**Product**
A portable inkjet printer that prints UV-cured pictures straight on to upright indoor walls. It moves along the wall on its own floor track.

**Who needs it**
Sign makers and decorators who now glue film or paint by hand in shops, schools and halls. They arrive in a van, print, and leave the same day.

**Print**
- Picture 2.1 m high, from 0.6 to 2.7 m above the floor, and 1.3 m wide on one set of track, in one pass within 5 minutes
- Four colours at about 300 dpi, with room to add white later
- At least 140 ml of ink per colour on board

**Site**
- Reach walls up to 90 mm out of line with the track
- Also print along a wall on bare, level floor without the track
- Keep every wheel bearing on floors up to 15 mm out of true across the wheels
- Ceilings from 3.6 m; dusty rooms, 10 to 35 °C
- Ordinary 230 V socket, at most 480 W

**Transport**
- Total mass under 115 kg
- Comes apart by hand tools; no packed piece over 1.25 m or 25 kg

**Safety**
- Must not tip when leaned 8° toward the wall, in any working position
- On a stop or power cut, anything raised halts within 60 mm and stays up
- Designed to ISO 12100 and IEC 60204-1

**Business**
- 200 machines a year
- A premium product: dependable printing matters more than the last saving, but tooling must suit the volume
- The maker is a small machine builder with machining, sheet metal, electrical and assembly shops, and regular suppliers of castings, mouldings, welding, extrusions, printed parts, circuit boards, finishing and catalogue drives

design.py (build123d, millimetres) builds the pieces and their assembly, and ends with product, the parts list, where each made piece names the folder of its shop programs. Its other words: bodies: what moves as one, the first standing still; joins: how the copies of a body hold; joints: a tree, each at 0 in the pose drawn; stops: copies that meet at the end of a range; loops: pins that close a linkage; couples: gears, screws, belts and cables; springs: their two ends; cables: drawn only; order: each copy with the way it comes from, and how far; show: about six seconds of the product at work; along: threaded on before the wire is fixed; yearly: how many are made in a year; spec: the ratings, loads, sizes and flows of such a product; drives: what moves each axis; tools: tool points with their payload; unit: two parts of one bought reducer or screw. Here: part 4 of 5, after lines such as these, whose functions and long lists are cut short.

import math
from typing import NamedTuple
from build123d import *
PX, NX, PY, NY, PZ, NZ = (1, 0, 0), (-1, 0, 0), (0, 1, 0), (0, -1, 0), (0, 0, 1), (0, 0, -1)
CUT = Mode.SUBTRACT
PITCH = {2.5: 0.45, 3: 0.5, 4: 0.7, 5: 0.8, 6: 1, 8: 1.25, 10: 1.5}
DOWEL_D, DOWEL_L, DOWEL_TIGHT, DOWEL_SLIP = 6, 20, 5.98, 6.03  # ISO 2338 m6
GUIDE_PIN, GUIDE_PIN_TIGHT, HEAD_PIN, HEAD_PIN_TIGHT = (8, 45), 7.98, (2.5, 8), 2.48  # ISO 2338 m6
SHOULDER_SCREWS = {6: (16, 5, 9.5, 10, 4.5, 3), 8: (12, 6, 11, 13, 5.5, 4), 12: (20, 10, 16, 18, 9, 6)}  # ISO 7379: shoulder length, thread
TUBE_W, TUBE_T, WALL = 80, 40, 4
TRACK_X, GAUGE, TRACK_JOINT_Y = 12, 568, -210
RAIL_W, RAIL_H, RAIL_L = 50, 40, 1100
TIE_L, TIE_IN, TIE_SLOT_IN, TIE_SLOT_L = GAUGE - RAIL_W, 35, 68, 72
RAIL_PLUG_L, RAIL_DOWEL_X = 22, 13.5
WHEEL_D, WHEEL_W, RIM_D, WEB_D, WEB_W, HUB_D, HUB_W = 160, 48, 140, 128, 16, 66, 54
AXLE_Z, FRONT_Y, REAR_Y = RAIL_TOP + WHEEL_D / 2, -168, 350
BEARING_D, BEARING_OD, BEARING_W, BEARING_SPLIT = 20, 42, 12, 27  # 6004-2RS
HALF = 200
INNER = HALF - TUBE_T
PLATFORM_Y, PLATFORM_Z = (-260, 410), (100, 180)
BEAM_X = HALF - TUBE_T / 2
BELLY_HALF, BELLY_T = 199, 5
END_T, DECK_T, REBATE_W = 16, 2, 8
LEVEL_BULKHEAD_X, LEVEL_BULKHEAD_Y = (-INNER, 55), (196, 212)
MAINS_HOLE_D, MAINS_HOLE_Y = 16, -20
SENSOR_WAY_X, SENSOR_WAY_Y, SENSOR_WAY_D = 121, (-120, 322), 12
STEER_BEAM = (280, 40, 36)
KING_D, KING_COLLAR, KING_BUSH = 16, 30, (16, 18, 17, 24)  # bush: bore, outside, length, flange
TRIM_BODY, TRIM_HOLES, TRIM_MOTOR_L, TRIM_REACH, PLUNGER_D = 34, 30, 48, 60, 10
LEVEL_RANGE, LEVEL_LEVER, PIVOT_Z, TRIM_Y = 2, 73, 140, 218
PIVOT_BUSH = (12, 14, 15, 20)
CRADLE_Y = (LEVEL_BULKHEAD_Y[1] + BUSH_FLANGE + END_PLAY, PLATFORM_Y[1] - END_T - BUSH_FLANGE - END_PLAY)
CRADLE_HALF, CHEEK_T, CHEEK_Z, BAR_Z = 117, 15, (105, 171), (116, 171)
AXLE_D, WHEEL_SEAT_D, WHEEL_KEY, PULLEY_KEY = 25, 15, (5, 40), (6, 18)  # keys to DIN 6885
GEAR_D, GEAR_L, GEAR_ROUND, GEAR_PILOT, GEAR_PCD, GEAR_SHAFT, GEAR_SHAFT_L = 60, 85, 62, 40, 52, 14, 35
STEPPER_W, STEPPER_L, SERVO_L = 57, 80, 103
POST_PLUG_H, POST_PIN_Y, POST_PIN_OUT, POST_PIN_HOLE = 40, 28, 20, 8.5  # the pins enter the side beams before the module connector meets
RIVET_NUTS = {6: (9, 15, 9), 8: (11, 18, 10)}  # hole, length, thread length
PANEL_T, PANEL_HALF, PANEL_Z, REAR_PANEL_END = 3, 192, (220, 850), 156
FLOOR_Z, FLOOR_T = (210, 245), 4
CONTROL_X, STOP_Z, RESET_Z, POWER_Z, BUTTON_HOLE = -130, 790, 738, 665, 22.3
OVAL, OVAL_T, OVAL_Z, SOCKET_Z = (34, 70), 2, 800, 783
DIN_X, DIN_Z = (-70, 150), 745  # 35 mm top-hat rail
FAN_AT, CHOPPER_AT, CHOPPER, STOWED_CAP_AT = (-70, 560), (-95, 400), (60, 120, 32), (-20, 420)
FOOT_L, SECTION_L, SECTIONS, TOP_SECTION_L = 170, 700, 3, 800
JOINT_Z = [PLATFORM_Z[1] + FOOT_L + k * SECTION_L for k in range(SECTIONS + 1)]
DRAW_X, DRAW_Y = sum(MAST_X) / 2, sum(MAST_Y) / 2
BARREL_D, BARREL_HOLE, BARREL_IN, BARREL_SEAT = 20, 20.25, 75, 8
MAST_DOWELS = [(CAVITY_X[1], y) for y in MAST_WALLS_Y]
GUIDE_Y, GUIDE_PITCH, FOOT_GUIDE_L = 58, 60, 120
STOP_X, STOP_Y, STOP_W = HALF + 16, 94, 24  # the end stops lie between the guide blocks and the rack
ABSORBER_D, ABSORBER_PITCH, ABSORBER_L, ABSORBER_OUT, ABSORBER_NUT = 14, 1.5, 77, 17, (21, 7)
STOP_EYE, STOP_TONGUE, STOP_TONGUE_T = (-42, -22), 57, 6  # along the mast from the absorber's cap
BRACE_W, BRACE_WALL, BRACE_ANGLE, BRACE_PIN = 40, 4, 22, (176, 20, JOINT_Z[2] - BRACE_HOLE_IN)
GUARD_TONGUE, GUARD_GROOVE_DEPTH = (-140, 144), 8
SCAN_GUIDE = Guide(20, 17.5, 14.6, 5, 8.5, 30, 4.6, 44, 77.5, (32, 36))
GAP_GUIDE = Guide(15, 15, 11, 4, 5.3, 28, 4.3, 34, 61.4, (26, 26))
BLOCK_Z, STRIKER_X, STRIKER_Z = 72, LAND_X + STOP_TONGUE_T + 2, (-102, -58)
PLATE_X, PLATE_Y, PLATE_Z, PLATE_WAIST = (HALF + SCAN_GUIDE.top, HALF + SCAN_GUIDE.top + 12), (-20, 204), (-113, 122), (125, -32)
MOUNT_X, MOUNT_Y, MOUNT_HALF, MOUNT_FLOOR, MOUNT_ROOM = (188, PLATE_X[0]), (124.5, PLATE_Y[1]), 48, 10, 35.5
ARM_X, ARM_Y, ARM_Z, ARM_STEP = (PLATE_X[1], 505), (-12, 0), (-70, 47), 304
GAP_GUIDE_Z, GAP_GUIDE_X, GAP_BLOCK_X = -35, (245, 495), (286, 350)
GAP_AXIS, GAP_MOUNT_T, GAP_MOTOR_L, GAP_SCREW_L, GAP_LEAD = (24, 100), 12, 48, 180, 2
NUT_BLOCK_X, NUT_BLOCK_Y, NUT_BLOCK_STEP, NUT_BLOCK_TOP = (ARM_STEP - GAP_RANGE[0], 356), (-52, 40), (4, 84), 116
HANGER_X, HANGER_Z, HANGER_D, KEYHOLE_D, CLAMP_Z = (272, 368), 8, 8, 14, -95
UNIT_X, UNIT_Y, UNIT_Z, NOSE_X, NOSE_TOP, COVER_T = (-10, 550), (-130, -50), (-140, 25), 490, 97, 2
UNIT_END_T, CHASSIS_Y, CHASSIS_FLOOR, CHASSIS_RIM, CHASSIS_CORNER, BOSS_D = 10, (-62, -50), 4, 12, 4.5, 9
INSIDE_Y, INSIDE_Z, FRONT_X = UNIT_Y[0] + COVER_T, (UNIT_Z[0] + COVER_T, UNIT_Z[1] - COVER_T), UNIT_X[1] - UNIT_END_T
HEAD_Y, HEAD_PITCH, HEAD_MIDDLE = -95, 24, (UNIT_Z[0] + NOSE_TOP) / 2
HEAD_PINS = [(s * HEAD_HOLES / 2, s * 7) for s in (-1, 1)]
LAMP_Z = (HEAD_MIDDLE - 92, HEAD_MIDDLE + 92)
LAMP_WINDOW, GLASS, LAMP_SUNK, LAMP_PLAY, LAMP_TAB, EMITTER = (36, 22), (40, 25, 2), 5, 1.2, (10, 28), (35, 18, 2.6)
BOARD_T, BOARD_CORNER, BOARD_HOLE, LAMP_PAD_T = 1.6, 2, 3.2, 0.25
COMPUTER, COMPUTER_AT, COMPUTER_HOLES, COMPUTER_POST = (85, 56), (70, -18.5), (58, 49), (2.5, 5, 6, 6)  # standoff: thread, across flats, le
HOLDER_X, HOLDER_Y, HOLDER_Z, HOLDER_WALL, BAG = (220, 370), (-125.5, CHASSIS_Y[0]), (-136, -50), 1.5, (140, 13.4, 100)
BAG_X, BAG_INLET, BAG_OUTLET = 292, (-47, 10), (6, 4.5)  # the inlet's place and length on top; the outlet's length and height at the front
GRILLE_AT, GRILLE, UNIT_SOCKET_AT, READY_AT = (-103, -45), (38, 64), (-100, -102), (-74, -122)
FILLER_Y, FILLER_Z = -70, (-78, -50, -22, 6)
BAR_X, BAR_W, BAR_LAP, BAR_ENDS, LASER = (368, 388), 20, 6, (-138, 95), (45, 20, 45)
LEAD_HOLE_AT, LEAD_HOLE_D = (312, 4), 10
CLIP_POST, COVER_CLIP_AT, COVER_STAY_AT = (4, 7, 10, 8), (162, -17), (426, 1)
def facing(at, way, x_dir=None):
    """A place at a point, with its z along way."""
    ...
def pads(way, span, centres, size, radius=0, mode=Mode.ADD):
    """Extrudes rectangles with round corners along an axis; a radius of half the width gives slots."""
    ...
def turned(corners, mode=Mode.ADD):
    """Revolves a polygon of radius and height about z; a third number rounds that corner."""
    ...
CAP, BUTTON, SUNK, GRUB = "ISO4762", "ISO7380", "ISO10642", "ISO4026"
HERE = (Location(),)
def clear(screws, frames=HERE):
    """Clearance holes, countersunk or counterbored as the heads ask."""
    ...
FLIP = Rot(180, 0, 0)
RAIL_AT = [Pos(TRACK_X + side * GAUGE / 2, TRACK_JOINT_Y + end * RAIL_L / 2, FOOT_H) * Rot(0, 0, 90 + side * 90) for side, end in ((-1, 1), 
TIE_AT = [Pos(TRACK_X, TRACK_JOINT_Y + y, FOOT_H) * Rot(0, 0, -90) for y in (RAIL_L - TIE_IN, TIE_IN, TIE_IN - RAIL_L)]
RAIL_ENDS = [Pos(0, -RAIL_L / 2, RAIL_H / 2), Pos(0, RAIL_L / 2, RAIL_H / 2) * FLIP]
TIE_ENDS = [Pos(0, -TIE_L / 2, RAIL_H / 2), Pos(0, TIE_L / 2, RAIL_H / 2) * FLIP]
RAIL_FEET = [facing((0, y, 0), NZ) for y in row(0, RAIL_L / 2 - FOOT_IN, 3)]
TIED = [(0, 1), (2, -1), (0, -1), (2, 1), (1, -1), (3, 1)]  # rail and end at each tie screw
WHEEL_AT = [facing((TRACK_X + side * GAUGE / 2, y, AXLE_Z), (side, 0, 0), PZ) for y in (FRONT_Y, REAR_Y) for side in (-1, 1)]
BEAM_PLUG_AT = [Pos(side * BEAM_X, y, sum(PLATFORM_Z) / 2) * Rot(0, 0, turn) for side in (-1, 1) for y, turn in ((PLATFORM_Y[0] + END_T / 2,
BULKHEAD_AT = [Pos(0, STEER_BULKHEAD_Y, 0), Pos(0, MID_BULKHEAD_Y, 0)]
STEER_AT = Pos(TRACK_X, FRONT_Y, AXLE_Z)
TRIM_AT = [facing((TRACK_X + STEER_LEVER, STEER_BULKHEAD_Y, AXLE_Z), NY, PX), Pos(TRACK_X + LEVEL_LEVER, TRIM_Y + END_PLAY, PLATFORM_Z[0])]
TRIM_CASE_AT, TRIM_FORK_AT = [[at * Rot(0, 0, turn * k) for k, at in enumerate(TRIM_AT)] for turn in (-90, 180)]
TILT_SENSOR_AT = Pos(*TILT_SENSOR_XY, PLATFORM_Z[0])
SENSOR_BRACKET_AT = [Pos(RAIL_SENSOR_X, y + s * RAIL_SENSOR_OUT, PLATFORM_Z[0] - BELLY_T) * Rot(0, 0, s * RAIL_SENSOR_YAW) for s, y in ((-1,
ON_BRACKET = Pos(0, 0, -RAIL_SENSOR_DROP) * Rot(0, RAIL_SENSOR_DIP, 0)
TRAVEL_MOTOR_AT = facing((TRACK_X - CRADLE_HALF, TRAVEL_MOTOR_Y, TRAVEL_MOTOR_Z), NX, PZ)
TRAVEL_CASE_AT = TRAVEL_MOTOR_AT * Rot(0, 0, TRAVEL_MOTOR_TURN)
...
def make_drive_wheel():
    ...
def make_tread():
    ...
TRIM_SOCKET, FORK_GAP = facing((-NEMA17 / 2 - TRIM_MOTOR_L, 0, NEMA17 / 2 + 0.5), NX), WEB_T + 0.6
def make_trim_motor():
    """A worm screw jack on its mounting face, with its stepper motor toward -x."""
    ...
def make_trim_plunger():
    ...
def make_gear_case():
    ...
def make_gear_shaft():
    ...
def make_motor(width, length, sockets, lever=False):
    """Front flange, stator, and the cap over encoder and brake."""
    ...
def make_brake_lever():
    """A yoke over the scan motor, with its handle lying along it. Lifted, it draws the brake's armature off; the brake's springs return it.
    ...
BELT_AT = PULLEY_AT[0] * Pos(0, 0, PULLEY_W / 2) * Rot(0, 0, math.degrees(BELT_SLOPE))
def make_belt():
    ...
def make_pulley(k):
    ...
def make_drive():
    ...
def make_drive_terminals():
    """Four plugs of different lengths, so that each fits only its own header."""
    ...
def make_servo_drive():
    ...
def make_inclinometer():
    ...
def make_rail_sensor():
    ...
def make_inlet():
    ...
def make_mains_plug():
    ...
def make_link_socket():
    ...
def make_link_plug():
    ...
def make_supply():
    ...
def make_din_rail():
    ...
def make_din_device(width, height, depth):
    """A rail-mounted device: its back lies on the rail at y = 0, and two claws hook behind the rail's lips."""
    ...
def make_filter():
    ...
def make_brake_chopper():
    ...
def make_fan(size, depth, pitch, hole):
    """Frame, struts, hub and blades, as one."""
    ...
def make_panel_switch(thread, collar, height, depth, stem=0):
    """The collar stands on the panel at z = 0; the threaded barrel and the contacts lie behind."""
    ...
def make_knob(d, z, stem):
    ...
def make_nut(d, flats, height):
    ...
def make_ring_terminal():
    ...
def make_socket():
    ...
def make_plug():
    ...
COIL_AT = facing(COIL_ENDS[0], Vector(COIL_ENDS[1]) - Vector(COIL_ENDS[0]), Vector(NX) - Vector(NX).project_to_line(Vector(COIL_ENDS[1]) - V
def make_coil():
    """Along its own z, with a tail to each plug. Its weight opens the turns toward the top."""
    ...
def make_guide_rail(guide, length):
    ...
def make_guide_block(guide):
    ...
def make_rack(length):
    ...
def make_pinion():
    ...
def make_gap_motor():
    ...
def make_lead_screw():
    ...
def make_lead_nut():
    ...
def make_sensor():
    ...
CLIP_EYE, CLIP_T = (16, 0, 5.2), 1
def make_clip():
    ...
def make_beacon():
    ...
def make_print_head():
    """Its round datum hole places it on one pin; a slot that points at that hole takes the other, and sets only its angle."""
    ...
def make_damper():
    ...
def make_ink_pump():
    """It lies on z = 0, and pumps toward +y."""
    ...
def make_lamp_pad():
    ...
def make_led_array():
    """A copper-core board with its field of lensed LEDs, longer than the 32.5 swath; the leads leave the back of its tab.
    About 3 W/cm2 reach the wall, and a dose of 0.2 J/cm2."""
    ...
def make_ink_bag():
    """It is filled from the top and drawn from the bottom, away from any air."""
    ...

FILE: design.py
def make_filler():
    with BuildPart() as filler:
        turned([(0, -18), (2.5, -18), (2.5, -10), (4, -10), (4, 0), (6.5, 0), (6.5, 13, 2), (0, 13)])
    return filler.part


def make_glass():
    with BuildPart() as glass:
        pads(PZ, (0, GLASS[2]), [(0, 0)], GLASS[:2], 3)
    return glass.part


def make_computer():
    with BuildPart() as computer:
        pads(PZ, (0, BOARD_T), [(0, 0)], COMPUTER, 3)
        pads(PZ, (BOARD_T, 16), [(32, y) for y in (-18, 0, 18)], (20, 14))
        pads(PZ, (BOARD_T, 9), [(-12, 4)], (16, 16))
        pads(PZ, (BOARD_T, 10), [(-10, 24.5)], (50, 5))
        clear(COMPUTER_SCREWS)
    return computer.part


def make_laser():
    with BuildPart() as laser:
        pads(PY, (-LASER[1], 0), [(0, 0)], (LASER[0], LASER[2]), 3)
        pads(PX, (LASER[0] / 2 - 1, LASER[0] / 2), [(-LASER[1] / 2, 0)], (12, 32), 2, CUT)
        clear(LASER_SCREWS)
    return laser.part


def make_grommet(hole, wall):
    r = hole / 2
    with BuildPart() as grommet:
        turned([(r - 1.3, -wall - 1.5), (r + 1.5, -wall - 1.5), (r + 1.5, -wall), (r, -wall), (r, 0), (r + 1.5, 0), (r + 1.5, 1.5), (r - 1.3, 1.5)])
    return grommet.part


# ---------------------------------------------------------------- the copies, in the order of assembly

COPIES, JOINS = {}, []
SCREW_NAMES = {CAP: "Cap screw", BUTTON: "Button screw", SUNK: "Countersunk screw", GRUB: "Set screw"}
SCREW_SIZES = {}


def fit(body, piece, places=HERE):
    """Lists copies of a piece on a body, and gives their names."""
    copies = COPIES.setdefault(piece, [])
    copies += [(body, place) for place in places]
    return [f"{piece}-{k + 1}" for k in range(len(copies) - len(places), len(copies))]


def last(piece, back_by=0):
    return f"{piece}-{len(COPIES[piece]) - back_by}"


def way_of(place, way):
    return [round(v, 4) for v in (place * Pos(*way)).position - place.position]


def put(names, way=None, travel=0):
    return [{"put": names, "from": list(way), "travel": travel} if way else {"put": names}]


def joined(names, to, how):
    JOINS.extend([name, to, how] for name in names)
    return names


def screw_in(body, screws, frames=HERE, deep=0):
    """One step for each direction that the screws of a pattern come from."""
    piece = f"{SCREW_NAMES[screws.kind]} M{screws.d}x{screws.length}"
    SCREW_SIZES[piece] = screws[:3]
    steps = {}
    for place in screws.places(frames):
        steps.setdefault(tuple(way_of(place, NZ)), []).extend(fit(body, piece, [place * FLIP]))
    return [step for way, names in steps.items() for step in put(names, way, screws.length + screws.sunk + deep + 2)]


def bolt(screws):
    """Screws through thin sheet, each with a nut behind what it clamps."""
    return screw_in("platform", screws) + nuts_on(screws)


def nuts_on(screws, body="platform", frames=HERE):
    return put(fit(body, f"Nut M{screws.d}", screws.places(frames, screws.grip)), screws.way, screws.length - screws.grip + 2)


def earth_stud(screw, sheet, turns):
    """A screw through a sheet, a ring terminal for each of the turns, and a nut."""
    steps = screw_in("platform", screw)
    for k, turn in enumerate(turns):
        steps += put(fit("platform", "Earth terminal", [facing(screw.heads[0], screw.way, PX) * Pos(0, 0, sheet + k) * Rot(0, 0, turn)]), screw.way, 35)
    return steps + nuts_on(screw)


def group(name, steps, way=None, travel=0):
    return [{"group": name, "steps": steps}, *put([f"@{name}"], way, travel)]


def within(frame, places):
    return [frame * place for place in places]


def rail_steps(k):
    at, ends = RAIL_AT[k], within(RAIL_AT[k], RAIL_ENDS)
    steps = put(fit("track", "Track rail", [at]))
    for piece, end in zip(("Draw plug", "Tapped plug"), ends):
        steps += put(fit("track", piece, [end]), way_of(end, NY), 25)
    steps += screw_in("track", PLUG_SCREWS, ends)
    steps += put(fit("track", "Foot", within(at, RAIL_FEET)), NZ, 12) + screw_in("track", FOOT_SCREW, within(at, RAIL_FEET))
    if k in (1, 2):
        pins = [ends[1] * facing((s * RAIL_DOWEL_X, DOWEL_L / 2, 0), NY) for s in (-1, 1)]
        steps += put(joined(fit("track", "Dowel", pins), last("Tapped plug"), "press"), way_of(ends[1], NY), 12)
    return steps


def tie_steps(k):
    ends = within(TIE_AT[k], TIE_ENDS)
    steps = put(fit("track", "Track tie", [TIE_AT[k]]))
    for end in ends:
        steps += put(fit("track", "Tapped plug", [end]), way_of(end, NY), 25)
    return steps + screw_in("track", PLUG_SCREWS, ends)


def ladder_steps(near, far, ties):
    steps = group(f"rail {near + 1}", rail_steps(near))
    for k in ties:
        steps += group(f"tie {k + 1}", tie_steps(k), PX, 20)
    steps += group(f"rail {far + 1}", rail_steps(far), PX, 20)
    return steps + screw_in("track", TIE_SCREW, [RAIL_AT[k] * Pos(0, end * (RAIL_L / 2 - TIE_IN), 0) for k, end in TIED if k in (near, far)], RAIL_W)


def track_steps():
    steps = group("first track length", ladder_steps(0, 2, (0, 1))) + group("second track length", ladder_steps(1, 3, (2,)), NY, 30)
    for k in (0, 3):
        step, = screw_in("track", RAIL_DRAW_SCREW, [RAIL_AT[k] * RAIL_ENDS[0]])
        steps.append({"put": step["put"], "path": [way_of(RAIL_AT[k], (0, 160, 0)), way_of(RAIL_AT[k], (-40, 0, 0))]})
    return steps


def trim_unit(k, base, moving):
    return fit(base, "Trim motor", [TRIM_CASE_AT[k]]) + fit(moving, "Trim plunger", [TRIM_FORK_AT[k]])


def trim_pin(k, body):
    """A shoulder screw through the fork, threaded into its farther cheek."""
    at = TRIM_FORK_AT[k] * facing((0, -FORK_GAP / 2, TRIM_REACH), PY)
    return put(fit(body, "Jack pin", [at]), way_of(at, PZ), 30)


def bearing(inner_body, outer_body, place, shaft, seat):
    return joined(fit(inner_body, "Bearing inner ring", [place]), shaft, "press") + joined(fit(outer_body, "Bearing outer ring", [place]), seat, "press")


def sensor_steps(k, wall_end):
    """A home sensor goes into its tapped wall from behind, and is locked there."""
    at = CARRIAGE * SENSOR_AT[k]
    return put(fit("carriage", "Home sensor", [at]), way_of(at, PZ), 50) + put(fit("carriage", "Sensor nut", [at * Pos(0, 0, wall_end)]), way_of(at, PZ), 50)


def rail_sensor_steps(k):
    at, sensor = [SENSOR_BRACKET_AT[k]], [SENSOR_BRACKET_AT[k] * ON_BRACKET]
    steps = put(fit("platform", "Sensor bracket", at)) + put(fit("platform", "Rail sensor", sensor), way_of(at[0], PY), 10) + screw_in("platform", RAIL_SENSOR_SCREWS, sensor)
    return (put(fit("platform", "Belly grommet", [Pos(SENSOR_WAY_X, SENSOR_WAY_Y[k], PLATFORM_Z[0])]), NZ, 10)
            + group(f"rail sensor {k + 1}", steps, NZ, 10) + screw_in("platform", SENSOR_BRACKET_SCREWS, at))


def steering_steps():
    beam = put(fit("steering beam", "Steering beam", [STEER_AT]))
    for s in (-1, 1):
        bush = fit("steering beam", "King pin bush", [STEER_AT * facing((0, 0, s * STEER_BEAM[2] / 2), (0, 0, s))])
        beam += put(joined(bush, "Steering beam-1", "press"), (0, 0, s), 20)
        beam += put(joined(fit("steering beam", "Stub axle", [WHEEL_AT[s > 0]]), "Steering beam-1", "press"), (s, 0, 0), 50)
    cap = [Pos(TRACK_X, FRONT_Y, KING_TOP)]
    actuator = put(fit("platform", "Bulkhead", BULKHEAD_AT[:1])) + put(trim_unit(0, "platform", "steer plunger"), NY, 10) + screw_in("platform", STEER_TRIM_SCREWS, TRIM_AT[:1])
    return (put(fit("platform", "King pin", [Pos(TRACK_X, FRONT_Y, 0)]), PZ, 10) + screw_in("platform", KING_SCREW) + group("steered axle", beam, PZ, 45)
            + put(fit("platform", "Axle cap", cap), PZ, 10) + screw_in("platform", CAP_SCREW, cap)
            + group("steering actuator", actuator, PY, 30) + screw_in("platform", BULKHEAD_SCREWS, BULKHEAD_AT[:1]) + trim_pin(0, "steer plunger"))


def gearmotor(name, body, shaft_body, at, shaft_at=None):
    return fit(body, f"{name} gearbox", [at]) + fit(body, f"{name} motor", [at]) + fit(shaft_body, f"{name} shaft", [shaft_at or at])


def axle_key(piece, z, d, width):
    return put(fit("drive axle", piece, [AXLE_AT * Pos(d / 2 - 0.6 * width, 0, z)]), PZ, 8)


def cradle_steps():
    axle = put(fit("drive axle", "Drive axle", [AXLE_AT]))
    for s, seat in ((-1, "Motor cheek-1"), (1, "Far cheek-1")):
        axle += put(bearing("drive axle", "cradle", facing((TRACK_X + s * CRADLE_HALF, REAR_Y, AXLE_Z), (s, 0, 0)), "Drive axle-1", seat), (s, 0, 0), 200)
    return (put(fit("cradle", "Motor cheek")) + put(gearmotor("Travel", "cradle", "travel pulley", TRAVEL_CASE_AT, TRAVEL_MOTOR_AT), PX, 40) + screw_in("cradle", TRAVEL_MOTOR_SCREWS, [TRAVEL_CASE_AT])
            + put(fit("cradle", "Lever bar") + fit("cradle", "Cradle bar"), PX, 10) + screw_in("cradle", CHEEK_SCREWS[-1])
            + group("driven axle", axle, PX, 200) + put(fit("cradle", "Far cheek"), PX, 200) + screw_in("cradle", CHEEK_SCREWS[1])
            + axle_key("Pulley key", PULLEY_SEAT, BEARING_D, PULLEY_KEY[0])
            + put(fit("travel pulley", "Motor pulley", PULLEY_AT[:1]), NX, 25) + screw_in("travel pulley", PULLEY_SCREWS[0], PULLEY_AT[:1], 4)
            + put(fit("drive axle", "Axle pulley", PULLEY_AT[1:]), NX, 185) + screw_in("drive axle", PULLEY_SCREWS[1], PULLEY_AT[1:], 8)
            + [{"put": fit("cradle", "Timing belt", [BELT_AT]), "in_place": "wound"}])  # the belt is endless, and goes on together with its pulleys

def levelling_steps():
    steps = (put(trim_unit(1, "platform", "level plunger"), PZ, 10) + screw_in("platform", LEVEL_TRIM_SCREWS, TRIM_AT[1:])
             + group("cradle", cradle_steps(), PZ, 70) + trim_pin(1, "level plunger"))
    for piece, s, face, end in (("Pivot bulkhead", -1, LEVEL_BULKHEAD_Y[1], CRADLE_Y[0]), ("Rear plate", 1, PLATFORM_Y[1] - END_T, CRADLE_Y[1])):
        wall = put(fit("platform", piece)) + put(joined(fit("platform", "Pivot bush", [facing((TRACK_X, face, PIVOT_Z), (0, -s, 0))]), f"{piece}-1", "press"), (0, -s, 0), 16)
        steps += group(piece.lower(), wall, (0, s, 0), 20) + put(fit("cradle", "Shoulder screw", [facing((TRACK_X, end, PIVOT_Z), (0, s, 0))]), (0, s, 0), 40)
    return steps + screw_in("platform", LEVEL_BULKHEAD_SCREWS)


def beam_steps(piece, s):
    steps = put(fit("platform", piece)) + put(joined(fit("platform", "Post rivet nut", [POST_AT[s]]), f"{piece}-1", "crimp"), PZ, 20)
    steps += put(fit("platform", "Slide pad", [Pos(s * BEAM_X, 0, 0)]), NY, 150) + screw_in("platform", PAD_SCREWS._replace(heads=[PAD_SCREWS.heads[s > 0]]))
    if s < 0:
        steps += put(fit("platform", "Mains grommet", [facing((-INNER, MAINS_HOLE_Y, PIVOT_Z), PX)]), PX, 10)
    return steps


def wheel_steps(k):
    at, body = WHEEL_AT[k], ("near wheel", "far wheel", "drive axle", "drive axle")[k]
    out, inward = way_of(at, PZ), way_of(at, NZ)
    if k > 1:
        steps = axle_key("Wheel key", (GAUGE / 2, -GAUGE / 2)[k - 2], WHEEL_SEAT_D, WHEEL_KEY[0]) + put(fit(body, "Drive wheel", [at]) + fit(body, "Drive tread", [at]), out, 60)
        return steps + put(fit(body, "Wheel washer", [at * Pos(0, 0, HUB_W / 2)]), out, 10) + screw_in(body, WHEEL_SCREW, [at])
    stub, centre, cap = f"Stub axle-{k + 1}", f"Front wheel-{k + 1}", [at * Pos(0, 0, HUB_W / 2)]
    wheel = (put(fit(body, "Front wheel", [at]) + fit(body, "Front tread", [at])) + put(bearing("steering beam", body, at * Pos(0, 0, -HUB_W / 2), stub, centre), inward, 15)
             + put(fit("steering beam", "Bearing spacer", [at]), out, 45) + put(bearing("steering beam", body, at * Pos(0, 0, HUB_W / 2 - BEARING_W), stub, centre), out, 15)
             + put(fit(body, "Guide flange", [at]), out, 10) + put(fit(body, "Flange ring", [at]), out, 10) + screw_in(body, FLANGE_SCREWS, [at]))
    return group(body, wheel, out, 60) + put(fit("steering beam", "Axle cap", cap), out, 15) + screw_in("steering beam", CAP_SCREW, cap)


def drive_steps(body, places, way):
    steps = []
    for at in places:
        steps += put(fit(body, "Stepper drive", [at]) + fit(body, "Drive terminals", [at]), way, 85)
    return steps + screw_in(body, DRIVE_SCREWS, places)


def cross_dowel_steps(piece, z):
    return put(fit("platform", piece, [facing((DRAW_X, DRAW_Y, z), PY, PZ)]), PY, TUBE_W + 2) + screw_in("platform", keeper_screw(z))


def mast_dowel_step(tube, z):
    return put(joined(fit("platform", "Dowel", [Pos(x, y, z - DOWEL_L / 2) for x, y in MAST_DOWELS]), tube, "press"), PZ, 12)


def end_stop_steps(k):
    at, axis, behind = [STOP_AT[k]], STOP_AT[k] * Pos(STOP_X, 0, 0), way_of(STOP_AT[k], NZ)
    stop = (put(fit("platform", "Stop block", at)) + put(fit("platform", "Shock absorber", [axis]), behind, 45)
            + put(fit("platform", "Absorber nut", [axis * Pos(0, 0, STOP_EYE[0] - ABSORBER_NUT[1])]), behind, 55))
    return group(f"end stop {k + 1}", stop, PX, 30) + screw_in("platform", STOP_BLOCK_SCREWS, at)


def mast_foot_steps():
    return (put(fit("platform", "Mast foot")) + cross_dowel_steps("Tapped cross dowel", JOINT_Z[0] - BARREL_IN) + mast_dowel_step("Mast foot-1", JOINT_Z[0])
            + put(fit("platform", "Foot guide rail", [Pos(HALF, GUIDE_Y, JOINT_Z[0] - FOOT_GUIDE_L)]), PX, 10) + screw_in("platform", FOOT_GUIDE_SCREWS, deep=9) + end_stop_steps(0))


def platform_steps():
    steps = put(fit("platform", "Belly plate")) + steering_steps() + levelling_steps()
    steps += put(fit("platform", "Bulkhead", BULKHEAD_AT[1:]) + fit("platform", "Front plate"), PZ, 85)
    steps += screw_in("platform", BULKHEAD_SCREWS, BULKHEAD_AT[1:]) + screw_in("platform", END_SCREWS) + drive_steps("platform", DRIVE_AT[:3], PZ)
    steps += put(fit("platform", "Inclinometer", [TILT_SENSOR_AT]), PZ, 85) + screw_in("platform", TILT_SENSOR_SCREWS, [TILT_SENSOR_AT]) + rail_sensor_steps(0) + rail_sensor_steps(1)
    for piece, s in (("Near beam", -1), ("Far beam", 1)):
        steps += group(piece.lower(), beam_steps(piece, s), (s, 0, 0), 170)
    steps += screw_in("platform", BEAM_SCREWS)
    for at in BEAM_PLUG_AT:
        steps += put(fit("platform", "Beam plug", [at]), PY if at.position.Y > 0 else NY, 20)
    steps += screw_in("platform", BEAM_PLUG_SCREW, BEAM_PLUG_AT)
    deck = put(fit("platform", "Front deck")) + put(fit("platform", "Link socket"), PZ, 25) + bolt(LINK_SCREWS[0]) + earth_stud(FRONT_EARTH_SCREW, DECK_T, (180,))
    steps += group("front deck", deck, PZ, 25) + screw_in("platform", FRONT_DECK_SCREWS) + put(fit("platform", "Deck lid"), PZ, 10) + screw_in("platform", LID_SCREWS)
    deck = put(fit("platform", "Rear deck")) + earth_stud(REAR_EARTH_SCREW, DECK_T, (0,))
    steps += group("rear deck", deck, PZ, 15) + screw_in("platform", DECK_BEAM_SCREWS) + screw_in("platform", DECK_PLATE_SCREWS)
    steps += put(fit("platform", "Mains inlet"), PZ, 25) + screw_in("platform", INLET_MOUNT) + clip_steps("platform", MAINS_CLIP_SCREW, 180, Location())
    for k in range(4):
        steps += wheel_steps(k)
    return steps + group("mast foot", mast_foot_steps(), PZ, 10) + screw_in("platform", MAST_FOOT_SCREWS, deep=TUBE_W)


def post_steps(piece, s):
    at = [POST_AT[s]]
    plug = put(fit("platform", "Post plug", at))
    plug += put(joined(fit("platform", "Guide pin", [at[0] * Pos(0, v * POST_PIN_Y, -POST_PIN_OUT) for v in (-1, 1)]), last("Post plug"), "press"), NZ, 30)
    steps = put(fit("platform", piece)) + group(f"{piece.lower()} plug", plug, NZ, POST_PLUG_H + 2) + screw_in("platform", POST_PLUG_SCREWS, at) + screw_in("platform", POST_DRAW_SCREW, at, 640)
    if s < 0:
        return steps + put(fit("platform", "Mains grommet", [facing((-INNER, 0, SOCKET_Z), PX)]), PX, 10)
    return steps + put(joined(fit("platform", "Flush rivet nut", [facing((x, FACE, z), PY) for x, _, z in MAST_TIE_SCREWS.heads]), "Far post-1", "crimp"), PY, 18)


CONTROL_AT = [facing((CONTROL_X, -FACE - PANEL_T, z), NY) for z in (STOP_Z, RESET_Z, POWER_Z)]
DIN_DEVICES = {"Breaker": (-40, 36, 85, 66), "Contactor": (5, 45, 77, 66), "Terminal blocks": (72, 72, 56, 46), "Safety relay": (128, 35, 90, 60)}  # x, width, height, depth


def panel_screws(s):
    return [step for screws in (PANEL_POST_SCREWS, PANEL_FLOOR_SCREWS, PANEL_TOP_SCREWS, PANEL_CORNER_SCREWS) for step in screw_in("platform", screws[s])]


def cabinet_steps():
    rear = (put(fit("platform", "Rear panel")) + put(fit("platform", "Power supply"), NY, 10) + screw_in("platform", SUPPLY_SCREWS) + put(fit("platform", "DIN rail"), NY, 10) + bolt(DIN_SCREWS)
            + put(fit("platform", "Cabinet fan", [facing((FAN_AT[0], FACE, FAN_AT[1]), NY, PX)]), NY, 10) + bolt(CABINET_FAN_SCREWS)
            + put(fit("platform", "Brake chopper"), NY, 10) + screw_in("platform", CHOPPER_SCREWS))
    for piece, (x, *_) in DIN_DEVICES.items():
        rear += put(joined(fit("platform", piece, [Pos(x, FACE - 7.5, DIN_Z)]), "DIN rail-1", "snap"), NY, 10)
    front = put(fit("platform", "Front panel")) + put(joined(fit("platform", "Handle cup"), "Front panel-1", "glue"), PY, 10) + put(fit("platform", "Line filter"), PY, 10) + screw_in("platform", FILTER_SCREWS)
    for pieces, at in zip((("Stop switch", "Stop mushroom"), ("Reset button",), ("Power button", "Power lens")), CONTROL_AT):
        front += put([name for piece in pieces for name in fit("platform", piece, [at])], NY, 50)
    joined(["Power lens-1"], "Power button-1", "press")  # the lens is the switch's own button and moves in it
    front += put(fit("platform", "Panel nut", [at * Pos(0, 0, -PANEL_T - 4) for at in CONTROL_AT]), PY, 50)
    steps = put(fit("platform", "Cabinet floor")) + put(fit("platform", "Link plug"), PZ, 60) + screw_in("platform", LINK_SCREWS[1])
    steps += earth_stud(EARTH_SCREW, FLOOR_T, (180, 0))
    for piece, s in (("Near post", -1), ("Far post", 1)):
        steps += group(piece.lower(), post_steps(piece, s), (s, 0, 0), 10) + screw_in("platform", FLOOR_SCREWS[s])
    steps += put(fit("platform", "Cabinet top"), PZ, 20) + screw_in("platform", TOP_SCREW) + put(fit("platform", "Socket plate"), NX, 10) + put(fit("platform", "Socket", SOCKET_AT[:1]), NX, 12)
    steps += group("rear panel", rear, PY, 85) + panel_screws(1) + group("front panel", front, NY, 50) + panel_screws(-1)
    cap = put(fit("platform", "Nozzle cap", [NOZZLE_CAP_AT])) + put(joined(fit("platform", "Cap pad", [NOZZLE_CAP_AT]), "Nozzle cap-1", "glue"), NY, 12)
    return steps + group("nozzle cap", cap, PY, 10) + put(fit("platform", "Thumb screw", [place * FLIP for place in THUMB_SCREWS.places([NOZZLE_CAP_AT])]), PY, 25)


def section_steps(k):
    at, top = SECTION_AT[k], k == SECTIONS
    length, (piece, rail, rack) = (SECTION_L, TOP_SECTION_L)[top], (("Mast section", "Guide rail", "Rack"), ("Mast extension", "Long guide rail", "Long rack"))[top]
    tube, = fit("platform", piece, [at])
    steps = put([tube]) + cross_dowel_steps("Draw cross dowel", JOINT_Z[k] + BARREL_IN) + screw_in("platform", MAST_DRAW_SCREW, [at], length - BARREL_IN)
    steps += cross_dowel_steps("Tapped cross dowel", JOINT_Z[k] + length - BARREL_IN) + ([] if top else mast_dowel_step(tube, JOINT_Z[k + 1]))
    steps += put(fit("platform", rail, [at * Pos(HALF, GUIDE_Y, 0)]) + fit("platform", rack, [at]), PX, 10)
    return steps + screw_in("platform", guide_screws(length), [at], 9) + screw_in("platform", rack_screws(length), [at])


def brace_steps():
    down = way_of(BRACE_AT, NZ)
    brace = put(fit("platform", "Brace", [BRACE_AT])) + put(fit("platform", "Brace foot"), down, 40) + screw_in("platform", BRACE_PLUG_SCREWS)
    return (group("brace", brace, NY, 50) + screw_in("platform", BRACE_FOOT_SCREW, deep=70) + screw_in("platform", BRACE_TOP_SCREW, [BRACE_AT], BRACE_W)
            + [{"put": fit("platform", "Guard"), "path": [[0, 0, GUARD_GROOVE_DEPTH], [0, -20, 0]]}] + screw_in("platform", GUARD_SCREWS, [BRACE_AT]))


ON_CARRIAGE = [CARRIAGE]
PINION_AT = CARRIAGE * SCAN_MOTOR_AT * Pos(0, 0, HALF + 0.5 - MOUNT_X[0])


def clip_steps(body, screw, turn=0, frame=CARRIAGE):
    return put(fit(body, "Cable clip", [frame * Pos(*screw.heads[0]) * Pos(0, 0, -CLIP_T) * Rot(0, 0, turn)]), PZ, 12) + screw_in(body, screw, [frame])


def carriage_steps():
    c, here, motor = "carriage", ON_CARRIAGE, CARRIAGE * SCAN_MOTOR_AT
    scan = (put(fit(c, "Gearbox mount", here)) + put(gearmotor("Scan", c, "pinion", motor) + fit("brake lever", "Brake lever", [motor]), NX, 40) + screw_in(c, SCAN_MOTOR_SCREWS, [motor], 32)
            + put(fit("pinion", "Pinion", [PINION_AT]), PX, 32) + screw_in("pinion", PINION_SCREW, [PINION_AT], 20))
    tray = (put(fit(c, "Rear arm", here)) + put(fit(c, "Motor saddle", here) + fit(c, "Socket block", here) + fit(c, "Servo drive", [CARRIAGE * SERVO_DRIVE_AT]), PZ, 10)
            + screw_in(c, SADDLE_SCREWS, here) + screw_in(c, SOCKET_BLOCK_SCREWS, here) + screw_in(c, SERVO_DRIVE_SCREWS, [CARRIAGE * SERVO_DRIVE_AT]) + put(fit(c, "Socket", SOCKET_AT[1:2]), NX, 12))
    box = put(fit(c, "Drive box", here)) + put(joined(fit(c, "Status lamp", [CARRIAGE * BEACON_AT]), "Drive box-1", "glue"), NX, 10)
    gap_motor = CARRIAGE * GAP_MOTOR_AT
    gap = put(fit(c, "Gap motor mount", here)) + put(fit(c, "Gap motor", [gap_motor]) + fit("lead screw", "Lead screw", [gap_motor]), NX, GAP_SCREW_L + 2) + screw_in(c, GAP_MOTOR_SCREWS, [gap_motor])
    along_x = lambda x: CARRIAGE * facing((x, ARM_Y[0], GAP_GUIDE_Z), PX, NY)
    steps = (put(fit(c, "Carriage plate", here)) + put(fit(c, "Gap arm", here), PX, 10) + screw_in(c, ARM_SCREWS, here)
             + put(fit(c, "Gusset", here), PY, 10) + screw_in(c, GUSSET_PLATE_SCREWS, here) + screw_in(c, GUSSET_ARM_SCREWS, here)
             + put(fit(c, "Scan block", [CARRIAGE * Pos(HALF, GUIDE_Y, s * BLOCK_Z) for s in (-1, 1)]), NX, 10) + screw_in(c, SCAN_BLOCK_SCREWS, here)
             + put(fit(c, "Striker", here), NX, 10) + screw_in(c, STRIKER_SCREWS, here)
             + group("scan drive", scan, NX, 10) + screw_in(c, MOUNT_SCREWS, here) + group("rear arm", tray, NX, 120) + screw_in(c, TRAY_SCREWS, here) + screw_in(c, SADDLE_CLAMP, here)
             + group("drive box", box, PZ, 50) + screw_in(c, BOX_SCREWS, here)
             + sensor_steps(0, PLATE_X[1] - SENSOR_AT[0].position.X) + sensor_steps(1, ARM_Y[1] - SENSOR_AT[1].position.Y) + drive_steps(c, DRIVE_AT[3:], PX)
             + group("gap drive", gap, PZ, 50) + screw_in(c, GAP_MOUNT_SCREWS, here) + put(fit(c, "Gap rail", [along_x(GAP_GUIDE_X[0])]), NY, 10) + screw_in(c, GAP_RAIL_SCREWS, here, 6))
    u = "print unit"
    for x in GAP_BLOCK_X:
        steps += put(fit(u, "Gap block", [along_x(x)]), PX, 250)
    steps += put(joined(fit(c, "Guide pin", [CARRIAGE * facing(GAP_STOP_AT, NY)]), "Gap arm-1", "press"), NY, 15)
    steps += put(fit(u, "Gap slide", here), NY, 10) + screw_in(u, GAP_BLOCK_SCREWS, here)
    return (steps + put(fit(u, "Nut block", here), PX, 170) + screw_in(u, NUT_BLOCK_SCREWS, here) + put(fit(u, "Lead nut", [CARRIAGE * facing((NUT_BLOCK_X[1], *GAP_AXIS), PX, PY)]), PX, 130)
            + screw_in(u, NUT_SCREWS, here) + clip_steps(u, CLIP_SCREW) + clip_steps(c, GUSSET_CLIP_SCREW, 90) + clip_steps(c, SADDLE_CLIP_SCREW, 90))


def nose_steps():
    u, heads = "print unit", within(CARRIAGE, HEAD_AT)
    pins = [at * Pos(x, y, -HEAD_PIN[1] / 2) for at in heads for x, y in HEAD_PINS]
    steps = put(fit(u, "Head plate", ON_CARRIAGE)) + put(joined(fit(u, "Head pin", pins), "Head plate-1", "press"), NX, 10) + put(fit(u, "Head seal", heads), NX, 10)
    steps += put(fit(u, "Print head", heads[:4]) + fit(u, "Head blank", heads[4:]), NX, 15) + screw_in(u, HEAD_SCREWS, heads, 36)
    for k in range(4):
        steps += put(joined(fit(u, "Damper", [heads[k]]), f"Print head-{k + 1}", "press"), NX, 12)
    for k, at in enumerate(within(CARRIAGE, LAMP_AT)):
        fan, face = [CARRIAGE * LAMP_FAN_AT[k]], at * facing((0, HEAD_Y, 0), PX, PY) * Rot(0, 0, 180 * k)
        lamp = put(fit(u, "Lamp sink", [at])) + put(fit(u, "Unit fan", fan), NY, 10) + screw_in(u, LAMP_FAN_SCREWS, fan)
        steps += put(fit(u, "LED array", [face * Pos(0, 0, LAMP_PAD_T)]), NX, 10) + put(fit(u, "Lamp pad", [face]), NX, 10) + group(f"lamp {k + 1}", lamp, NX, 10) + screw_in(u, LAMP_SCREWS, [at])
    return steps + put(joined(fit(u, "Lamp glass", [CARRIAGE * facing((UNIT_X[1] - GLASS[2], HEAD_Y, z), PX, PY) for z in LAMP_Z]), "Head plate-1", "glue"), PX, 10)


def cover_steps():
    u, here, lasers = "print unit", ON_CARRIAGE, within(CARRIAGE, LASER_AT)
    clip = [CARRIAGE * facing((COVER_CLIP_AT[0], INSIDE_Y, COVER_CLIP_AT[1]), PY, PZ)]
    return (put(fit(u, "Unit cover", here)) + put(fit(u, "Sensor bar", here), NY, 10) + screw_in(u, BAR_SCREWS, here) + put(fit(u, "Laser sensor", lasers), NY, 20) + screw_in(u, LASER_SCREWS, lasers)
            + put(fit(u, "Grommet", [CARRIAGE * facing((LEAD_HOLE_AT[0], UNIT_Y[0], LEAD_HOLE_AT[1]), NY)]), NY, 10)
            + screw_in(u, COVER_CLIP_SCREW, here) + put(fit(u, "Cable clip", clip), PY, 12) + nuts_on(COVER_CLIP_SCREW, u, here)
            + put(fit(u, "Rest block", here), PZ, 10) + screw_in(u, REST_SCREWS, here) + put(fit(u, "Service strip", here), NZ, 10) + screw_in(u, STRIP_SCREWS, here))

def unit_steps():
    u, here = "print unit", ON_CARRIAGE
    fan, ready, pumps = [CARRIAGE * REAR_FAN_AT], [CARRIAGE * facing((UNIT_X[0], *READY_AT), NX)], within(CARRIAGE * PUMP_BRACKET_AT, PUMP_SEATS)
    tail = (put(fit(u, "Unit rear plate", here)) + put(fit(u, "Grille", here), NX, 10) + screw_in(u, GRILLE_SCREWS, here) + put(fit(u, "Unit fan", fan), PX, 10) + screw_in(u, FAN_SCREWS, fan)
            + put(fit(u, "Socket", SOCKET_AT[2:]) + fit(u, "Ready button", ready) + fit(u, "Ink filler", [CARRIAGE * facing((UNIT_X[0], FILLER_Y, z), NX) for z in FILLER_Z]), NX, 35))
    feed = put(fit(u, "Pump bracket", [CARRIAGE * PUMP_BRACKET_AT])) + put(fit(u, "Ink pump", pumps), PX, 10) + screw_in(u, PUMP_SCREWS, pumps)
    steps = (put(fit(u, "Unit chassis", here)) + put(joined(fit(u, "Dowel", [CARRIAGE * facing((x - DOWEL_L / 2, y, z), PX) for x, y, z in PLATE_DOWELS]), "Unit chassis-1", "press"), PX, 12)
             + put(fit(u, "Hanger screw", [CARRIAGE * facing((x, CHASSIS_Y[1], HANGER_Z), PY) for x in HANGER_X]), PY, 15)
             + put(fit(u, "Computer standoff", [CARRIAGE * COMPUTER_SEAT * Pos(x, y, 0) for x, y, _ in COMPUTER_SCREWS.heads]), NY, 10))
    for piece, places, screws in (("Print board", [PRINT_BOARD_PLACE], PRINT_BOARD_SCREWS), ("Computer", [COMPUTER_PLACE], COMPUTER_SCREWS), ("Head board", HEAD_BOARD_AT[:4], HEAD_BOARD_SCREWS),
                                  ("Lamp board", LAMP_BOARD_AT, LAMP_BOARD_SCREWS), ("Ink holder", HERE, HOLDER_SCREWS)):
        steps += put(fit(u, piece, within(CARRIAGE, places)), NY, 10) + screw_in(u, screws, within(CARRIAGE, places))
    return (steps + put(joined(fit(u, "Ink bag", [CARRIAGE * Pos(BAG_X, y, HOLDER_Z[0] + HOLDER_WALL) for y in BAG_Y]), "Ink holder-1", "rests"), PZ, 170)
            + group("pumps", feed, NY, 70) + screw_in(u, PUMP_BRACKET_SCREWS, here)
            + group("nose", nose_steps(), PX, 90) + screw_in(u, HEAD_PLATE_SCREWS, here) + group("tail", tail, NX, 30) + screw_in(u, REAR_PLATE_SCREWS, here)
            + put(fit(u, "Vent plate", here), NZ, 10) + screw_in(u, VENT_PLATE_SCREWS, here)
            + group("cover", cover_steps(), NY, 85) + [step for screws in (COVER_TOP_SCREWS, COVER_UNDER_SCREWS, COVER_SIDE_SCREWS, COVER_STAY_SCREW) for step in screw_in(u, screws, here)]
            + put(fit(u, "Clip post", [CARRIAGE * Pos(*CLIP_POST_STUD.heads[0])]), PZ, 10) + clip_steps(u, UNIT_CLIP_SCREW, -90)
            + put(fit(u, "Nose cap", here), PZ, 80) + screw_in(u, NOSE_SCREWS, here))


def site_steps():
    steps = track_steps() + group("platform", platform_steps(), PZ, 60) + group("cabinet", cabinet_steps(), PZ, 190) + screw_in("platform", MAST_TIE_SCREWS)
    for k in range(SECTIONS + 1):
        steps += group(f"mast section {k + 1}", section_steps(k), PZ, 600 if k == SECTIONS else 100)
        if k == 0:  # the carriage goes on here, 1.05 m up, with the brake lever lifted so that the pinion rolls on to the rack; it is drawn at its printing height, where the top section slides through it
            steps += group("carriage", carriage_steps(), PZ, 560)
    steps += end_stop_steps(1) + brace_steps()
    steps += [{"group": "print unit", "steps": unit_steps()}, {"put": ["@print unit"], "path": [[0, 0, KEYHOLE_D], [0, -30, 0]]}] + screw_in("print unit", CLAMP_SCREWS, ON_CARRIAGE)
    for body, at in zip(("platform", "carriage", "print unit"), SOCKET_AT):
        steps += put(fit(body, "Plug", [at]), NX, 14)
    steps += [{"put": joined(fit("platform", "Coiled cable", [COIL_AT]), "Plug-1", "crimp"), "in_place": "threaded"}]  # it comes crimped into both of its plugs
    return steps + put(joined(fit("platform", "Mains plug"), "Mains inlet-1", "press"), PZ, 20)  # only its contacts grip, and a hand pulls it out


ORDER = site_steps()


def placed(piece, shape):
    return [place * shape for _, place in COPIES[piece]]


def screws_named(piece):
    return placed(piece, make_screw(*SCREW_SIZES[piece]))


if __name__ == "__main__":
    assembly = Compound(children=[
        *placed("Track rail", make_track_rail()),  # Track rail
        *placed("Draw plug", make_draw_plug()),  # Draw plug
        *placed("Tapped plug", make_tapped_plug()),  # Tapped plug
        *placed("Foot", make_foot()),  # Foot
        *placed("Track tie", make_track_tie()),  # Track tie
        *placed("Dowel", make_dowel(DOWEL_D, DOWEL_L)),  # Dowel
        *placed("Belly plate", make_belly_plate()),  # Belly plate
        *placed("Steering beam", make_steering_beam()),  # Steering beam
        *placed("King pin bush", make_bush(*KING_BUSH)),  # King pin bush
        *placed("Stub axle", make_stub_axle()),  # Stub axle
        *placed("Bulkhead", make_bulkhead()),  # Bulkhead
        *placed("Trim motor", make_trim_motor()),  # Trim motor
        *placed("Trim plunger", make_trim_plunger()),  # Trim plunger
        *placed("Jack pin", make_shoulder_screw(DOWEL_D)),  # Jack pin
        *placed("Home sensor", make_sensor()),  # Home sensor
        *placed("Sensor nut", make_nut(8, 13, 4)),  # Sensor nut
        *placed("King pin", make_king_pin()),  # King pin
        *placed("Axle cap", make_axle_cap()),  # Axle cap
        *placed("Drive axle", make_drive_axle()),  # Drive axle
        *placed("Bearing inner ring", make_ring(BEARING_D, BEARING_SPLIT, BEARING_W)),  # Bearing inner ring
        *placed("Bearing outer ring", make_ring(BEARING_SPLIT + 0.6, BEARING_OD, BEARING_W)),  # Bearing outer ring
        *placed("Motor cheek", make_motor_cheek()),  # Motor cheek
        *placed("Travel gearbox", make_gear_case()),  # Travel gearbox
        *placed("Travel motor", make_motor(STEPPER_W, STEPPER_L, TRAVEL_SOCKETS)),  # Travel motor
        *placed("Travel shaft", make_gear_shaft()),  # Travel shaft
        *placed("Lever bar", make_lever_bar()),  # Lever bar
        *placed("Cradle bar", make_cradle_bar()),  # Cradle bar
        *placed("Far cheek", make_far_cheek()),  # Far cheek
        *placed("Pulley key", make_key(*PULLEY_KEY)),  # Pulley key
        *placed("Motor pulley", make_pulley(0)),  # Motor pulley
        *placed("Axle pulley", make_pulley(1)),  # Axle pulley
        *placed("Timing belt", make_belt()),  # Timing belt
        *placed("Pivot bulkhead", make_pivot_bulkhead()),  # Pivot bulkhead
        *placed("Pivot bush", make_bush(*PIVOT_BUSH)),  # Pivot bush
        *placed("Shoulder screw", make_shoulder_screw(PIVOT_BUSH[0])),  # Shoulder screw
        *placed("Rear plate", make_rear_plate()),  # Rear plate
        *placed("Front plate", make_front_plate()),  # Front plate
        *placed("Stepper drive", make_drive()),  # Stepper drive
        *placed("Drive terminals", make_drive_terminals()),  # Drive terminals
        *placed("Inclinometer", make_inclinometer()),  # Inclinometer
        *placed("Sensor bracket", make_sensor_bracket()),  # Sensor bracket
        *placed("Rail sensor", make_rail_sensor()),  # Rail sensor
        *placed("Belly grommet", make_grommet(LEAD_HOLE_D, BELLY_T)),  # Belly grommet
        *placed("Near beam", make_near_beam()),  # Near beam
        *placed("Post rivet nut", make_flush_rivet_nut(POST_DRAW_SCREW.d)),  # Post rivet nut
        *placed("Slide pad", make_slide_pad()),  # Slide pad
        *placed("Mains grommet", make_grommet(MAINS_HOLE_D, WALL)),  # Mains grommet
        *placed("Far beam", make_far_beam()),  # Far beam
        *placed("Beam plug", make_beam_plug()),  # Beam plug
        *placed("Front deck", make_front_deck()),  # Front deck
        *placed("Link socket", make_link_socket()),  # Link socket
        *placed("Nut M3", make_nut(3, 5.5, 2.4)),  # Nut M3
        *placed("Earth terminal", make_ring_terminal()),  # Earth terminal
        *placed("Nut M5", make_nut(5, 8, 4.7)),  # Nut M5
        *placed("Deck lid", make_deck_lid()),  # Deck lid
        *placed("Rear deck", make_rear_deck()),  # Rear deck
        *placed("Mains inlet", make_inlet()),  # Mains inlet
        *placed("Front wheel", make_front_wheel()),  # Front wheel
        *placed("Front tread", make_tread()),  # Front tread
        *placed("Bearing spacer", make_bearing_spacer()),  # Bearing spacer
        *placed("Guide flange", make_guide_flange()),  # Guide flange
        *placed("Flange ring", make_flange_ring()),  # Flange ring
        *placed("Wheel key", make_key(*WHEEL_KEY)),  # Wheel key
        *placed("Drive wheel", make_drive_wheel()),  # Drive wheel
        *placed("Drive tread", make_tread()),  # Drive tread
        *placed("Wheel washer", make_ring(6.4, 24, 2)),  # Wheel washer
        *placed("Mast foot", make_mast_foot()),  # Mast foot
        *placed("Tapped cross dowel", make_tapped_dowel()),  # Tapped cross dowel
        *placed("Foot guide rail", make_guide_rail(SCAN_GUIDE, FOOT_GUIDE_L)),  # Foot guide rail
        *placed("Stop block", make_stop_block()),  # Stop block
        *placed("Shock absorber", make_shock_absorber()),  # Shock absorber
        *placed("Absorber nut", make_nut(ABSORBER_D, *ABSORBER_NUT)),  # Absorber nut
        *placed("Rear panel", make_rear_panel()),  # Rear panel
        *placed("Power supply", make_supply()),  # Power supply
        *placed("DIN rail", make_din_rail()),  # DIN rail
        *placed("Cabinet fan", make_fan(60, 25, 50, 4.5)),  # Cabinet fan
        *placed("Nut M4", make_nut(4, 7, 3.2)),  # Nut M4
        *placed("Line filter", make_filter()),  # Line filter
        *placed("Brake chopper", make_brake_chopper()),  # Brake chopper
        *placed("Breaker", make_din_device(*DIN_DEVICES["Breaker"][1:])),  # Breaker
        *placed("Contactor", make_din_device(*DIN_DEVICES["Contactor"][1:])),  # Contactor
        *placed("Terminal blocks", make_din_device(*DIN_DEVICES["Terminal blocks"][1:])),  # Terminal blocks
        *placed("Safety relay", make_din_device(*DIN_DEVICES["Safety relay"][1:])),  # Safety relay
        *placed("Front panel", make_front_panel()),  # Front panel
        *placed("Handle cup", make_handle_cup()),  # Handle cup
        *placed("Stop switch", make_panel_switch(22, 34, 14, 45, 18)),  # Stop switch
        *placed("Stop mushroom", make_knob(30, (18, 32), 18)),  # Stop mushroom
        *placed("Reset button", make_panel_switch(22, 26, 3, 35)),  # Reset button
        *placed("Power button", make_panel_switch(22, 28, 6, 35, 14)),  # Power button
        *placed("Power lens", make_knob(17, (8, 12), 14)),  # Power lens
        *placed("Panel nut", make_nut(22, 26, 4)),  # Panel nut
        *placed("Cabinet floor", make_cabinet_floor()),  # Cabinet floor
        *placed("Link plug", make_link_plug()),  # Link plug
        *placed("Near post", make_near_post()),  # Near post
        *placed("Post plug", make_post_plug()),  # Post plug
        *placed("Guide pin", make_dowel(*GUIDE_PIN)),  # Guide pin
        *placed("Far post", make_far_post()),  # Far post
        *placed("Flush rivet nut", make_flush_rivet_nut(MAST_TIE_SCREWS.d)),  # Flush rivet nut
        *placed("Cabinet top", make_cabinet_top()),  # Cabinet top
        *placed("Socket plate", make_socket_plate()),  # Socket plate
        *placed("Socket", make_socket()),  # Socket
        *placed("Nozzle cap", make_nozzle_cap()),  # Nozzle cap
        *placed("Cap pad", make_cap_pad()),  # Cap pad
        *placed("Thumb screw", make_thumb_screw()),  # Thumb screw
        *placed("Mast section", make_mast_section()),  # Mast section
        *placed("Draw cross dowel", make_draw_dowel()),  # Draw cross dowel
        *placed("Guide rail", make_guide_rail(SCAN_GUIDE, SECTION_L)),  # Guide rail
        *placed("Rack", make_rack(SECTION_L)),  # Rack
        *placed("Mast extension", make_mast_extension()),  # Mast extension
        *placed("Long guide rail", make_guide_rail(SCAN_GUIDE, TOP_SECTION_L)),  # Long guide rail
        *placed("Long rack", make_rack(TOP_SECTION_L)),  # Long rack
        *placed("Brace", make_brace()),  # Brace
        *placed("Brace foot", make_brace_foot()),  # Brace foot
        *placed("Guard", make_guard()),  # Guard
        *placed("Gearbox mount", make_gearbox_mount()),  # Gearbox mount
        *placed("Scan gearbox", make_gear_case()),  # Scan gearbox
        *placed("Scan motor", make_motor(GEAR_D, SERVO_L, SCAN_SOCKETS, lever=True)),  # Scan motor
        *placed("Scan shaft", make_gear_shaft()),  # Scan shaft
        *placed("Brake lever", make_brake_lever()),  # Brake lever
        *placed("Pinion", make_pinion()),  # Pinion
        *placed("Rear arm", make_rear_arm()),  # Rear arm
        *placed("Motor saddle", make_motor_saddle()),  # Motor saddle
        *placed("Socket block", make_socket_block()),  # Socket block
        *placed("Servo drive", make_servo_drive()),  # Servo drive
        *placed("Drive box", make_drive_box()),  # Drive box
        *placed("Status lamp", make_beacon()),  # Status lamp
        *placed("Gap motor mount", make_gap_motor_mount()),  # Gap motor mount
        *placed("Gap motor", make_gap_motor()),  # Gap motor
        *placed("Lead screw", make_lead_screw()),  # Lead screw
        *placed("Carriage plate", make_carriage_plate()),  # Carriage plate
        *placed("Gap arm", make_gap_arm()),  # Gap arm
        *placed("Gusset", make_gusset()),  # Gusset
        *placed("Scan block", make_guide_block(SCAN_GUIDE)),  # Scan block
        *placed("Striker", make_striker()),  # Striker
        *placed("Gap rail", make_guide_rail(GAP_GUIDE, GAP_GUIDE_X[1] - GAP_GUIDE_X[0])),  # Gap rail
        *placed("Gap block", make_guide_block(GAP_GUIDE)),  # Gap block
        *placed("Gap slide", make_gap_slide()),  # Gap slide
        *placed("Nut block", make_nut_block()),  # Nut block
        *placed("Lead nut", make_lead_nut()),  # Lead nut
        *placed("Cable clip", make_clip()),  # Cable clip
        *placed("Head plate", make_head_plate()),  # Head plate
        *placed("Head pin", make_dowel(*HEAD_PIN)),  # Head pin
        *placed("Head seal", make_head_seal()),  # Head seal
        *placed("Print head", make_print_head()),  # Print head
        *placed("Head blank", make_head_blank()),  # Head blank
        *placed("Damper", make_damper()),  # Damper
        *placed("Lamp sink", make_lamp_sink()),  # Lamp sink
        *placed("Unit fan", make_fan(40, 10, 32, 3.4)),  # Unit fan
        *placed("LED array", make_led_array()),  # LED array
        *placed("Lamp board", make_lamp_board()),  # Lamp board
        *placed("Lamp pad", make_lamp_pad()),  # Lamp pad
        *placed("Lamp glass", make_glass()),  # Lamp glass
        *placed("Unit rear plate", make_unit_rear_plate()),  # Unit rear plate
        *placed("Grille", make_grille()),  # Grille
        *placed("Ready button", make_panel_switch(16, 21, 4, 28)),  # Ready button
        *placed("Ink filler", make_filler()),  # Ink filler
        *placed("Unit cover", make_unit_cover()),  # Unit cover
        *placed("Sensor bar", make_sensor_bar()),  # Sensor bar
        *placed("Laser sensor", make_laser()),  # Laser sensor
        *placed("Grommet", make_grommet(LEAD_HOLE_D, COVER_T)),  # Grommet
        *placed("Rest block", make_rest_block()),  # Rest block
        *placed("Service strip", make_service_strip()),  # Service strip
        *placed("Vent plate", make_vent_plate()),  # Vent plate
        *placed("Clip post", make_standoff(*CLIP_POST)),  # Clip post
        *placed("Unit chassis", make_chassis()),  # Unit chassis
        *placed("Hanger screw", make_shoulder_screw(HANGER_D)),  # Hanger screw
        *placed("Computer standoff", make_standoff(*COMPUTER_POST)),  # Computer standoff
        *placed("Print board", make_print_board()),  # Print board
        *placed("Computer", make_computer()),  # Computer
        *placed("Head board", make_head_board()),  # Head board
        *placed("Ink holder", make_ink_holder()),  # Ink holder
        *placed("Ink bag", make_ink_bag()),  # Ink bag
        *placed("Pump bracket", make_pump_bracket()),  # Pump bracket
        *placed("Ink pump", make_ink_pump()),  # Ink pump
        *placed("Nose cap", make_nose_cap()),  # Nose cap
        *placed("Plug", make_plug()),  # Plug
        *placed("Coiled cable", make_coil()),  # Coiled cable
        *placed("Mains plug", make_mains_plug()),  # Mains plug
        *screws_named("Countersunk screw M3x10"),  # Countersunk screw M3x10
        *screws_named("Countersunk screw M3x12"),  # Countersunk screw M3x12
        *screws_named("Countersunk screw M3x16"),  # Countersunk screw M3x16
        *screws_named("Countersunk screw M4x10"),  # Countersunk screw M4x10
        *screws_named("Countersunk screw M4x12"),  # Countersunk screw M4x12
        *screws_named("Countersunk screw M4x16"),  # Countersunk screw M4x16
        *screws_named("Countersunk screw M4x20"),  # Countersunk screw M4x20
        *screws_named("Countersunk screw M5x16"),  # Countersunk screw M5x16
        *screws_named("Countersunk screw M5x20"),  # Countersunk screw M5x20
        *screws_named("Countersunk screw M5x25"),  # Countersunk screw M5x25
        *screws_named("Countersunk screw M6x25"),  # Countersunk screw M6x25
        *screws_named("Countersunk screw M8x25"),  # Countersunk screw M8x25
        *screws_named("Set screw M4x6"),  # Set screw M4x6
        *screws_named("Set screw M5x6"),  # Set screw M5x6
        *screws_named("Cap screw M3x10"),  # Cap screw M3x10
        *screws_named("Cap screw M3x25"),  # Cap screw M3x25
        *screws_named("Cap screw M3x45"),  # Cap screw M3x45
        *screws_named("Cap screw M4x10"),  # Cap screw M4x10
        *screws_named("Cap screw M4x16"),  # Cap screw M4x16
        *screws_named("Cap screw M4x20"),  # Cap screw M4x20
        *screws_named("Cap screw M5x12"),  # Cap screw M5x12
        *screws_named("Cap screw M5x16"),  # Cap screw M5x16
        *screws_named("Cap screw M5x20"),  # Cap screw M5x20
        *screws_named("Cap screw M5x25"),  # Cap screw M5x25
        *screws_named("Cap screw M5x45"),  # Cap screw M5x45
        *screws_named("Cap screw M6x20"),  # Cap screw M6x20
        *screws_named("Cap screw M6x30"),  # Cap screw M6x30
        *screws_named("Cap screw M6x90"),  # Cap screw M6x90
        *screws_named("Cap screw M8x16"),  # Cap screw M8x16
        *screws_named("Cap screw M8x20"),  # Cap screw M8x20
        *screws_named("Cap screw M8x40"),  # Cap screw M8x40
        *screws_named("Cap screw M8x60"),  # Cap screw M8x60
        *screws_named("Cap screw M8x170"),  # Cap screw M8x170
        *screws_named("Button screw M2.5x6"),  # Button screw M2.5x6
        *screws_named("Button screw M3x5"),  # Button screw M3x5
        *screws_named("Button screw M3x6"),  # Button screw M3x6
        *screws_named("Button screw M3x8"),  # Button screw M3x8
        *screws_named("Button screw M3x12"),  # Button screw M3x12
        *screws_named("Button screw M3x16"),  # Button screw M3x16
        *screws_named("Button screw M4x8"),  # Button screw M4x8
        *screws_named("Button screw M4x10"),  # Button screw M4x10
        *screws_named("Button screw M4x12"),  # Button screw M4x12
        *screws_named("Button screw M4x16"),  # Button screw M4x16
        *screws_named("Button screw M4x35"),  # Button screw M4x35
        *screws_named("Button screw M5x10"),  # Button screw M5x10
        *screws_named("Button screw M5x12"),  # Button screw M5x12
        *screws_named("Button screw M6x16"),  # Button screw M6x16
        *screws_named("Button screw M8x16"),  # Button screw M8x16
        *screws_named("Button screw M8x20"),  # Button screw M8x20
    ])


# ---------------------------------------------------------------- product

SILVER, BLACK = "anodised aluminium", "black anodised"
EXTRUDED, MACHINED, SHEET, STEEL = "aluminium 6063-T6", "aluminium 6061-T6", "aluminium 5052-H32", "steel C45"
MADE = {
    (EXTRUDED, SILVER): ["Track rail", "Track tie", "Near beam", "Far beam", "Near post", "Far post", "Mast foot", "Mast section", "Mast extension", "Brace"],
    (EXTRUDED, BLACK): ["Lamp sink"],
    (MACHINED, SILVER): ["Tapped plug", "Draw plug", "Beam plug", "Front plate", "Rear plate", "Bulkhead", "Pivot bulkhead", "Steering beam", "Motor cheek", "Far cheek", "Lever bar", "Cradle bar",
                         "Post plug", "Cabinet top", "Stop block", "Brace foot", "Gearbox mount", "Motor saddle", "Socket block", "Gap motor mount", "Gap slide", "Nut block", "Sensor bar", "Striker", "Rest block"],
    (MACHINED, BLACK): ["Carriage plate", "Gap arm", "Gusset", "Unit chassis", "Unit rear plate", "Head plate"],
    (SHEET, SILVER): ["Belly plate", "Cabinet floor", "Flange ring", "Grille", "Sensor bracket", "Pump bracket"],
    (SHEET, BLACK): ["Front deck", "Deck lid", "Rear deck", "Front panel", "Rear panel", "Socket plate", "Rear arm", "Unit cover", "Nose cap", "Head blank", "Service strip", "Vent plate"],
    (STEEL, "zinc steel"): ["Stub axle", "King pin", "Drive axle"],
    ("alloy steel 42CrMo4", "zinc steel"): ["Tapped cross dowel", "Draw cross dowel"],
    ("stainless steel 303", "stainless steel"): ["Bearing spacer"],
    ("brass C360", "brass"): ["Axle cap"],
    ("acetal (POM)", "black plastic"): ["Slide pad", "Guide flange"],
    ("foam", "white plastic"): ["Head seal"],  # expanded PTFE
    ("foam", "black rubber"): ["Cap pad"],
    ("PC", "clear"): ["Guard"],
    ("PA12", "#25272b plastic"): ["Handle cup", "Drive box", "Ink holder", "Nozzle cap"],
    ("FR4", "green"): ["Print board", "Head board", "Lamp board"],
}


def thread(male, d, start, way, length, pitch=None):
    return {"male": male, "d": d, "pitch": pitch or PITCH[d], "from": list(start), "to": [a + b * length for a, b in zip(start, way)]}


def unit(name, material, finish, grams, *threads):
    return {"bought": name, "material": material, "finish": finish, "grams": grams, **({"threads": list(threads)} if threads else {})}


def rivet_nut(d, grams):
    _, length, threaded = RIVET_NUTS[d]
    return unit(f"blind rivet nut M{d}, small countersunk head, steel", "steel", "zinc steel", grams, thread(False, d, (0, 0, threaded - length), NZ, threaded))


def shoulder_screw(d, grams):
    length, thread_d, thread_l, *_ = SHOULDER_SCREWS[d]
    return unit(f"shoulder screw {d} x {length}, M{thread_d}, ISO 7379, 12.9", "steel", "blackened steel", grams, thread(True, thread_d, (0, 0, 0), NZ, thread_l))
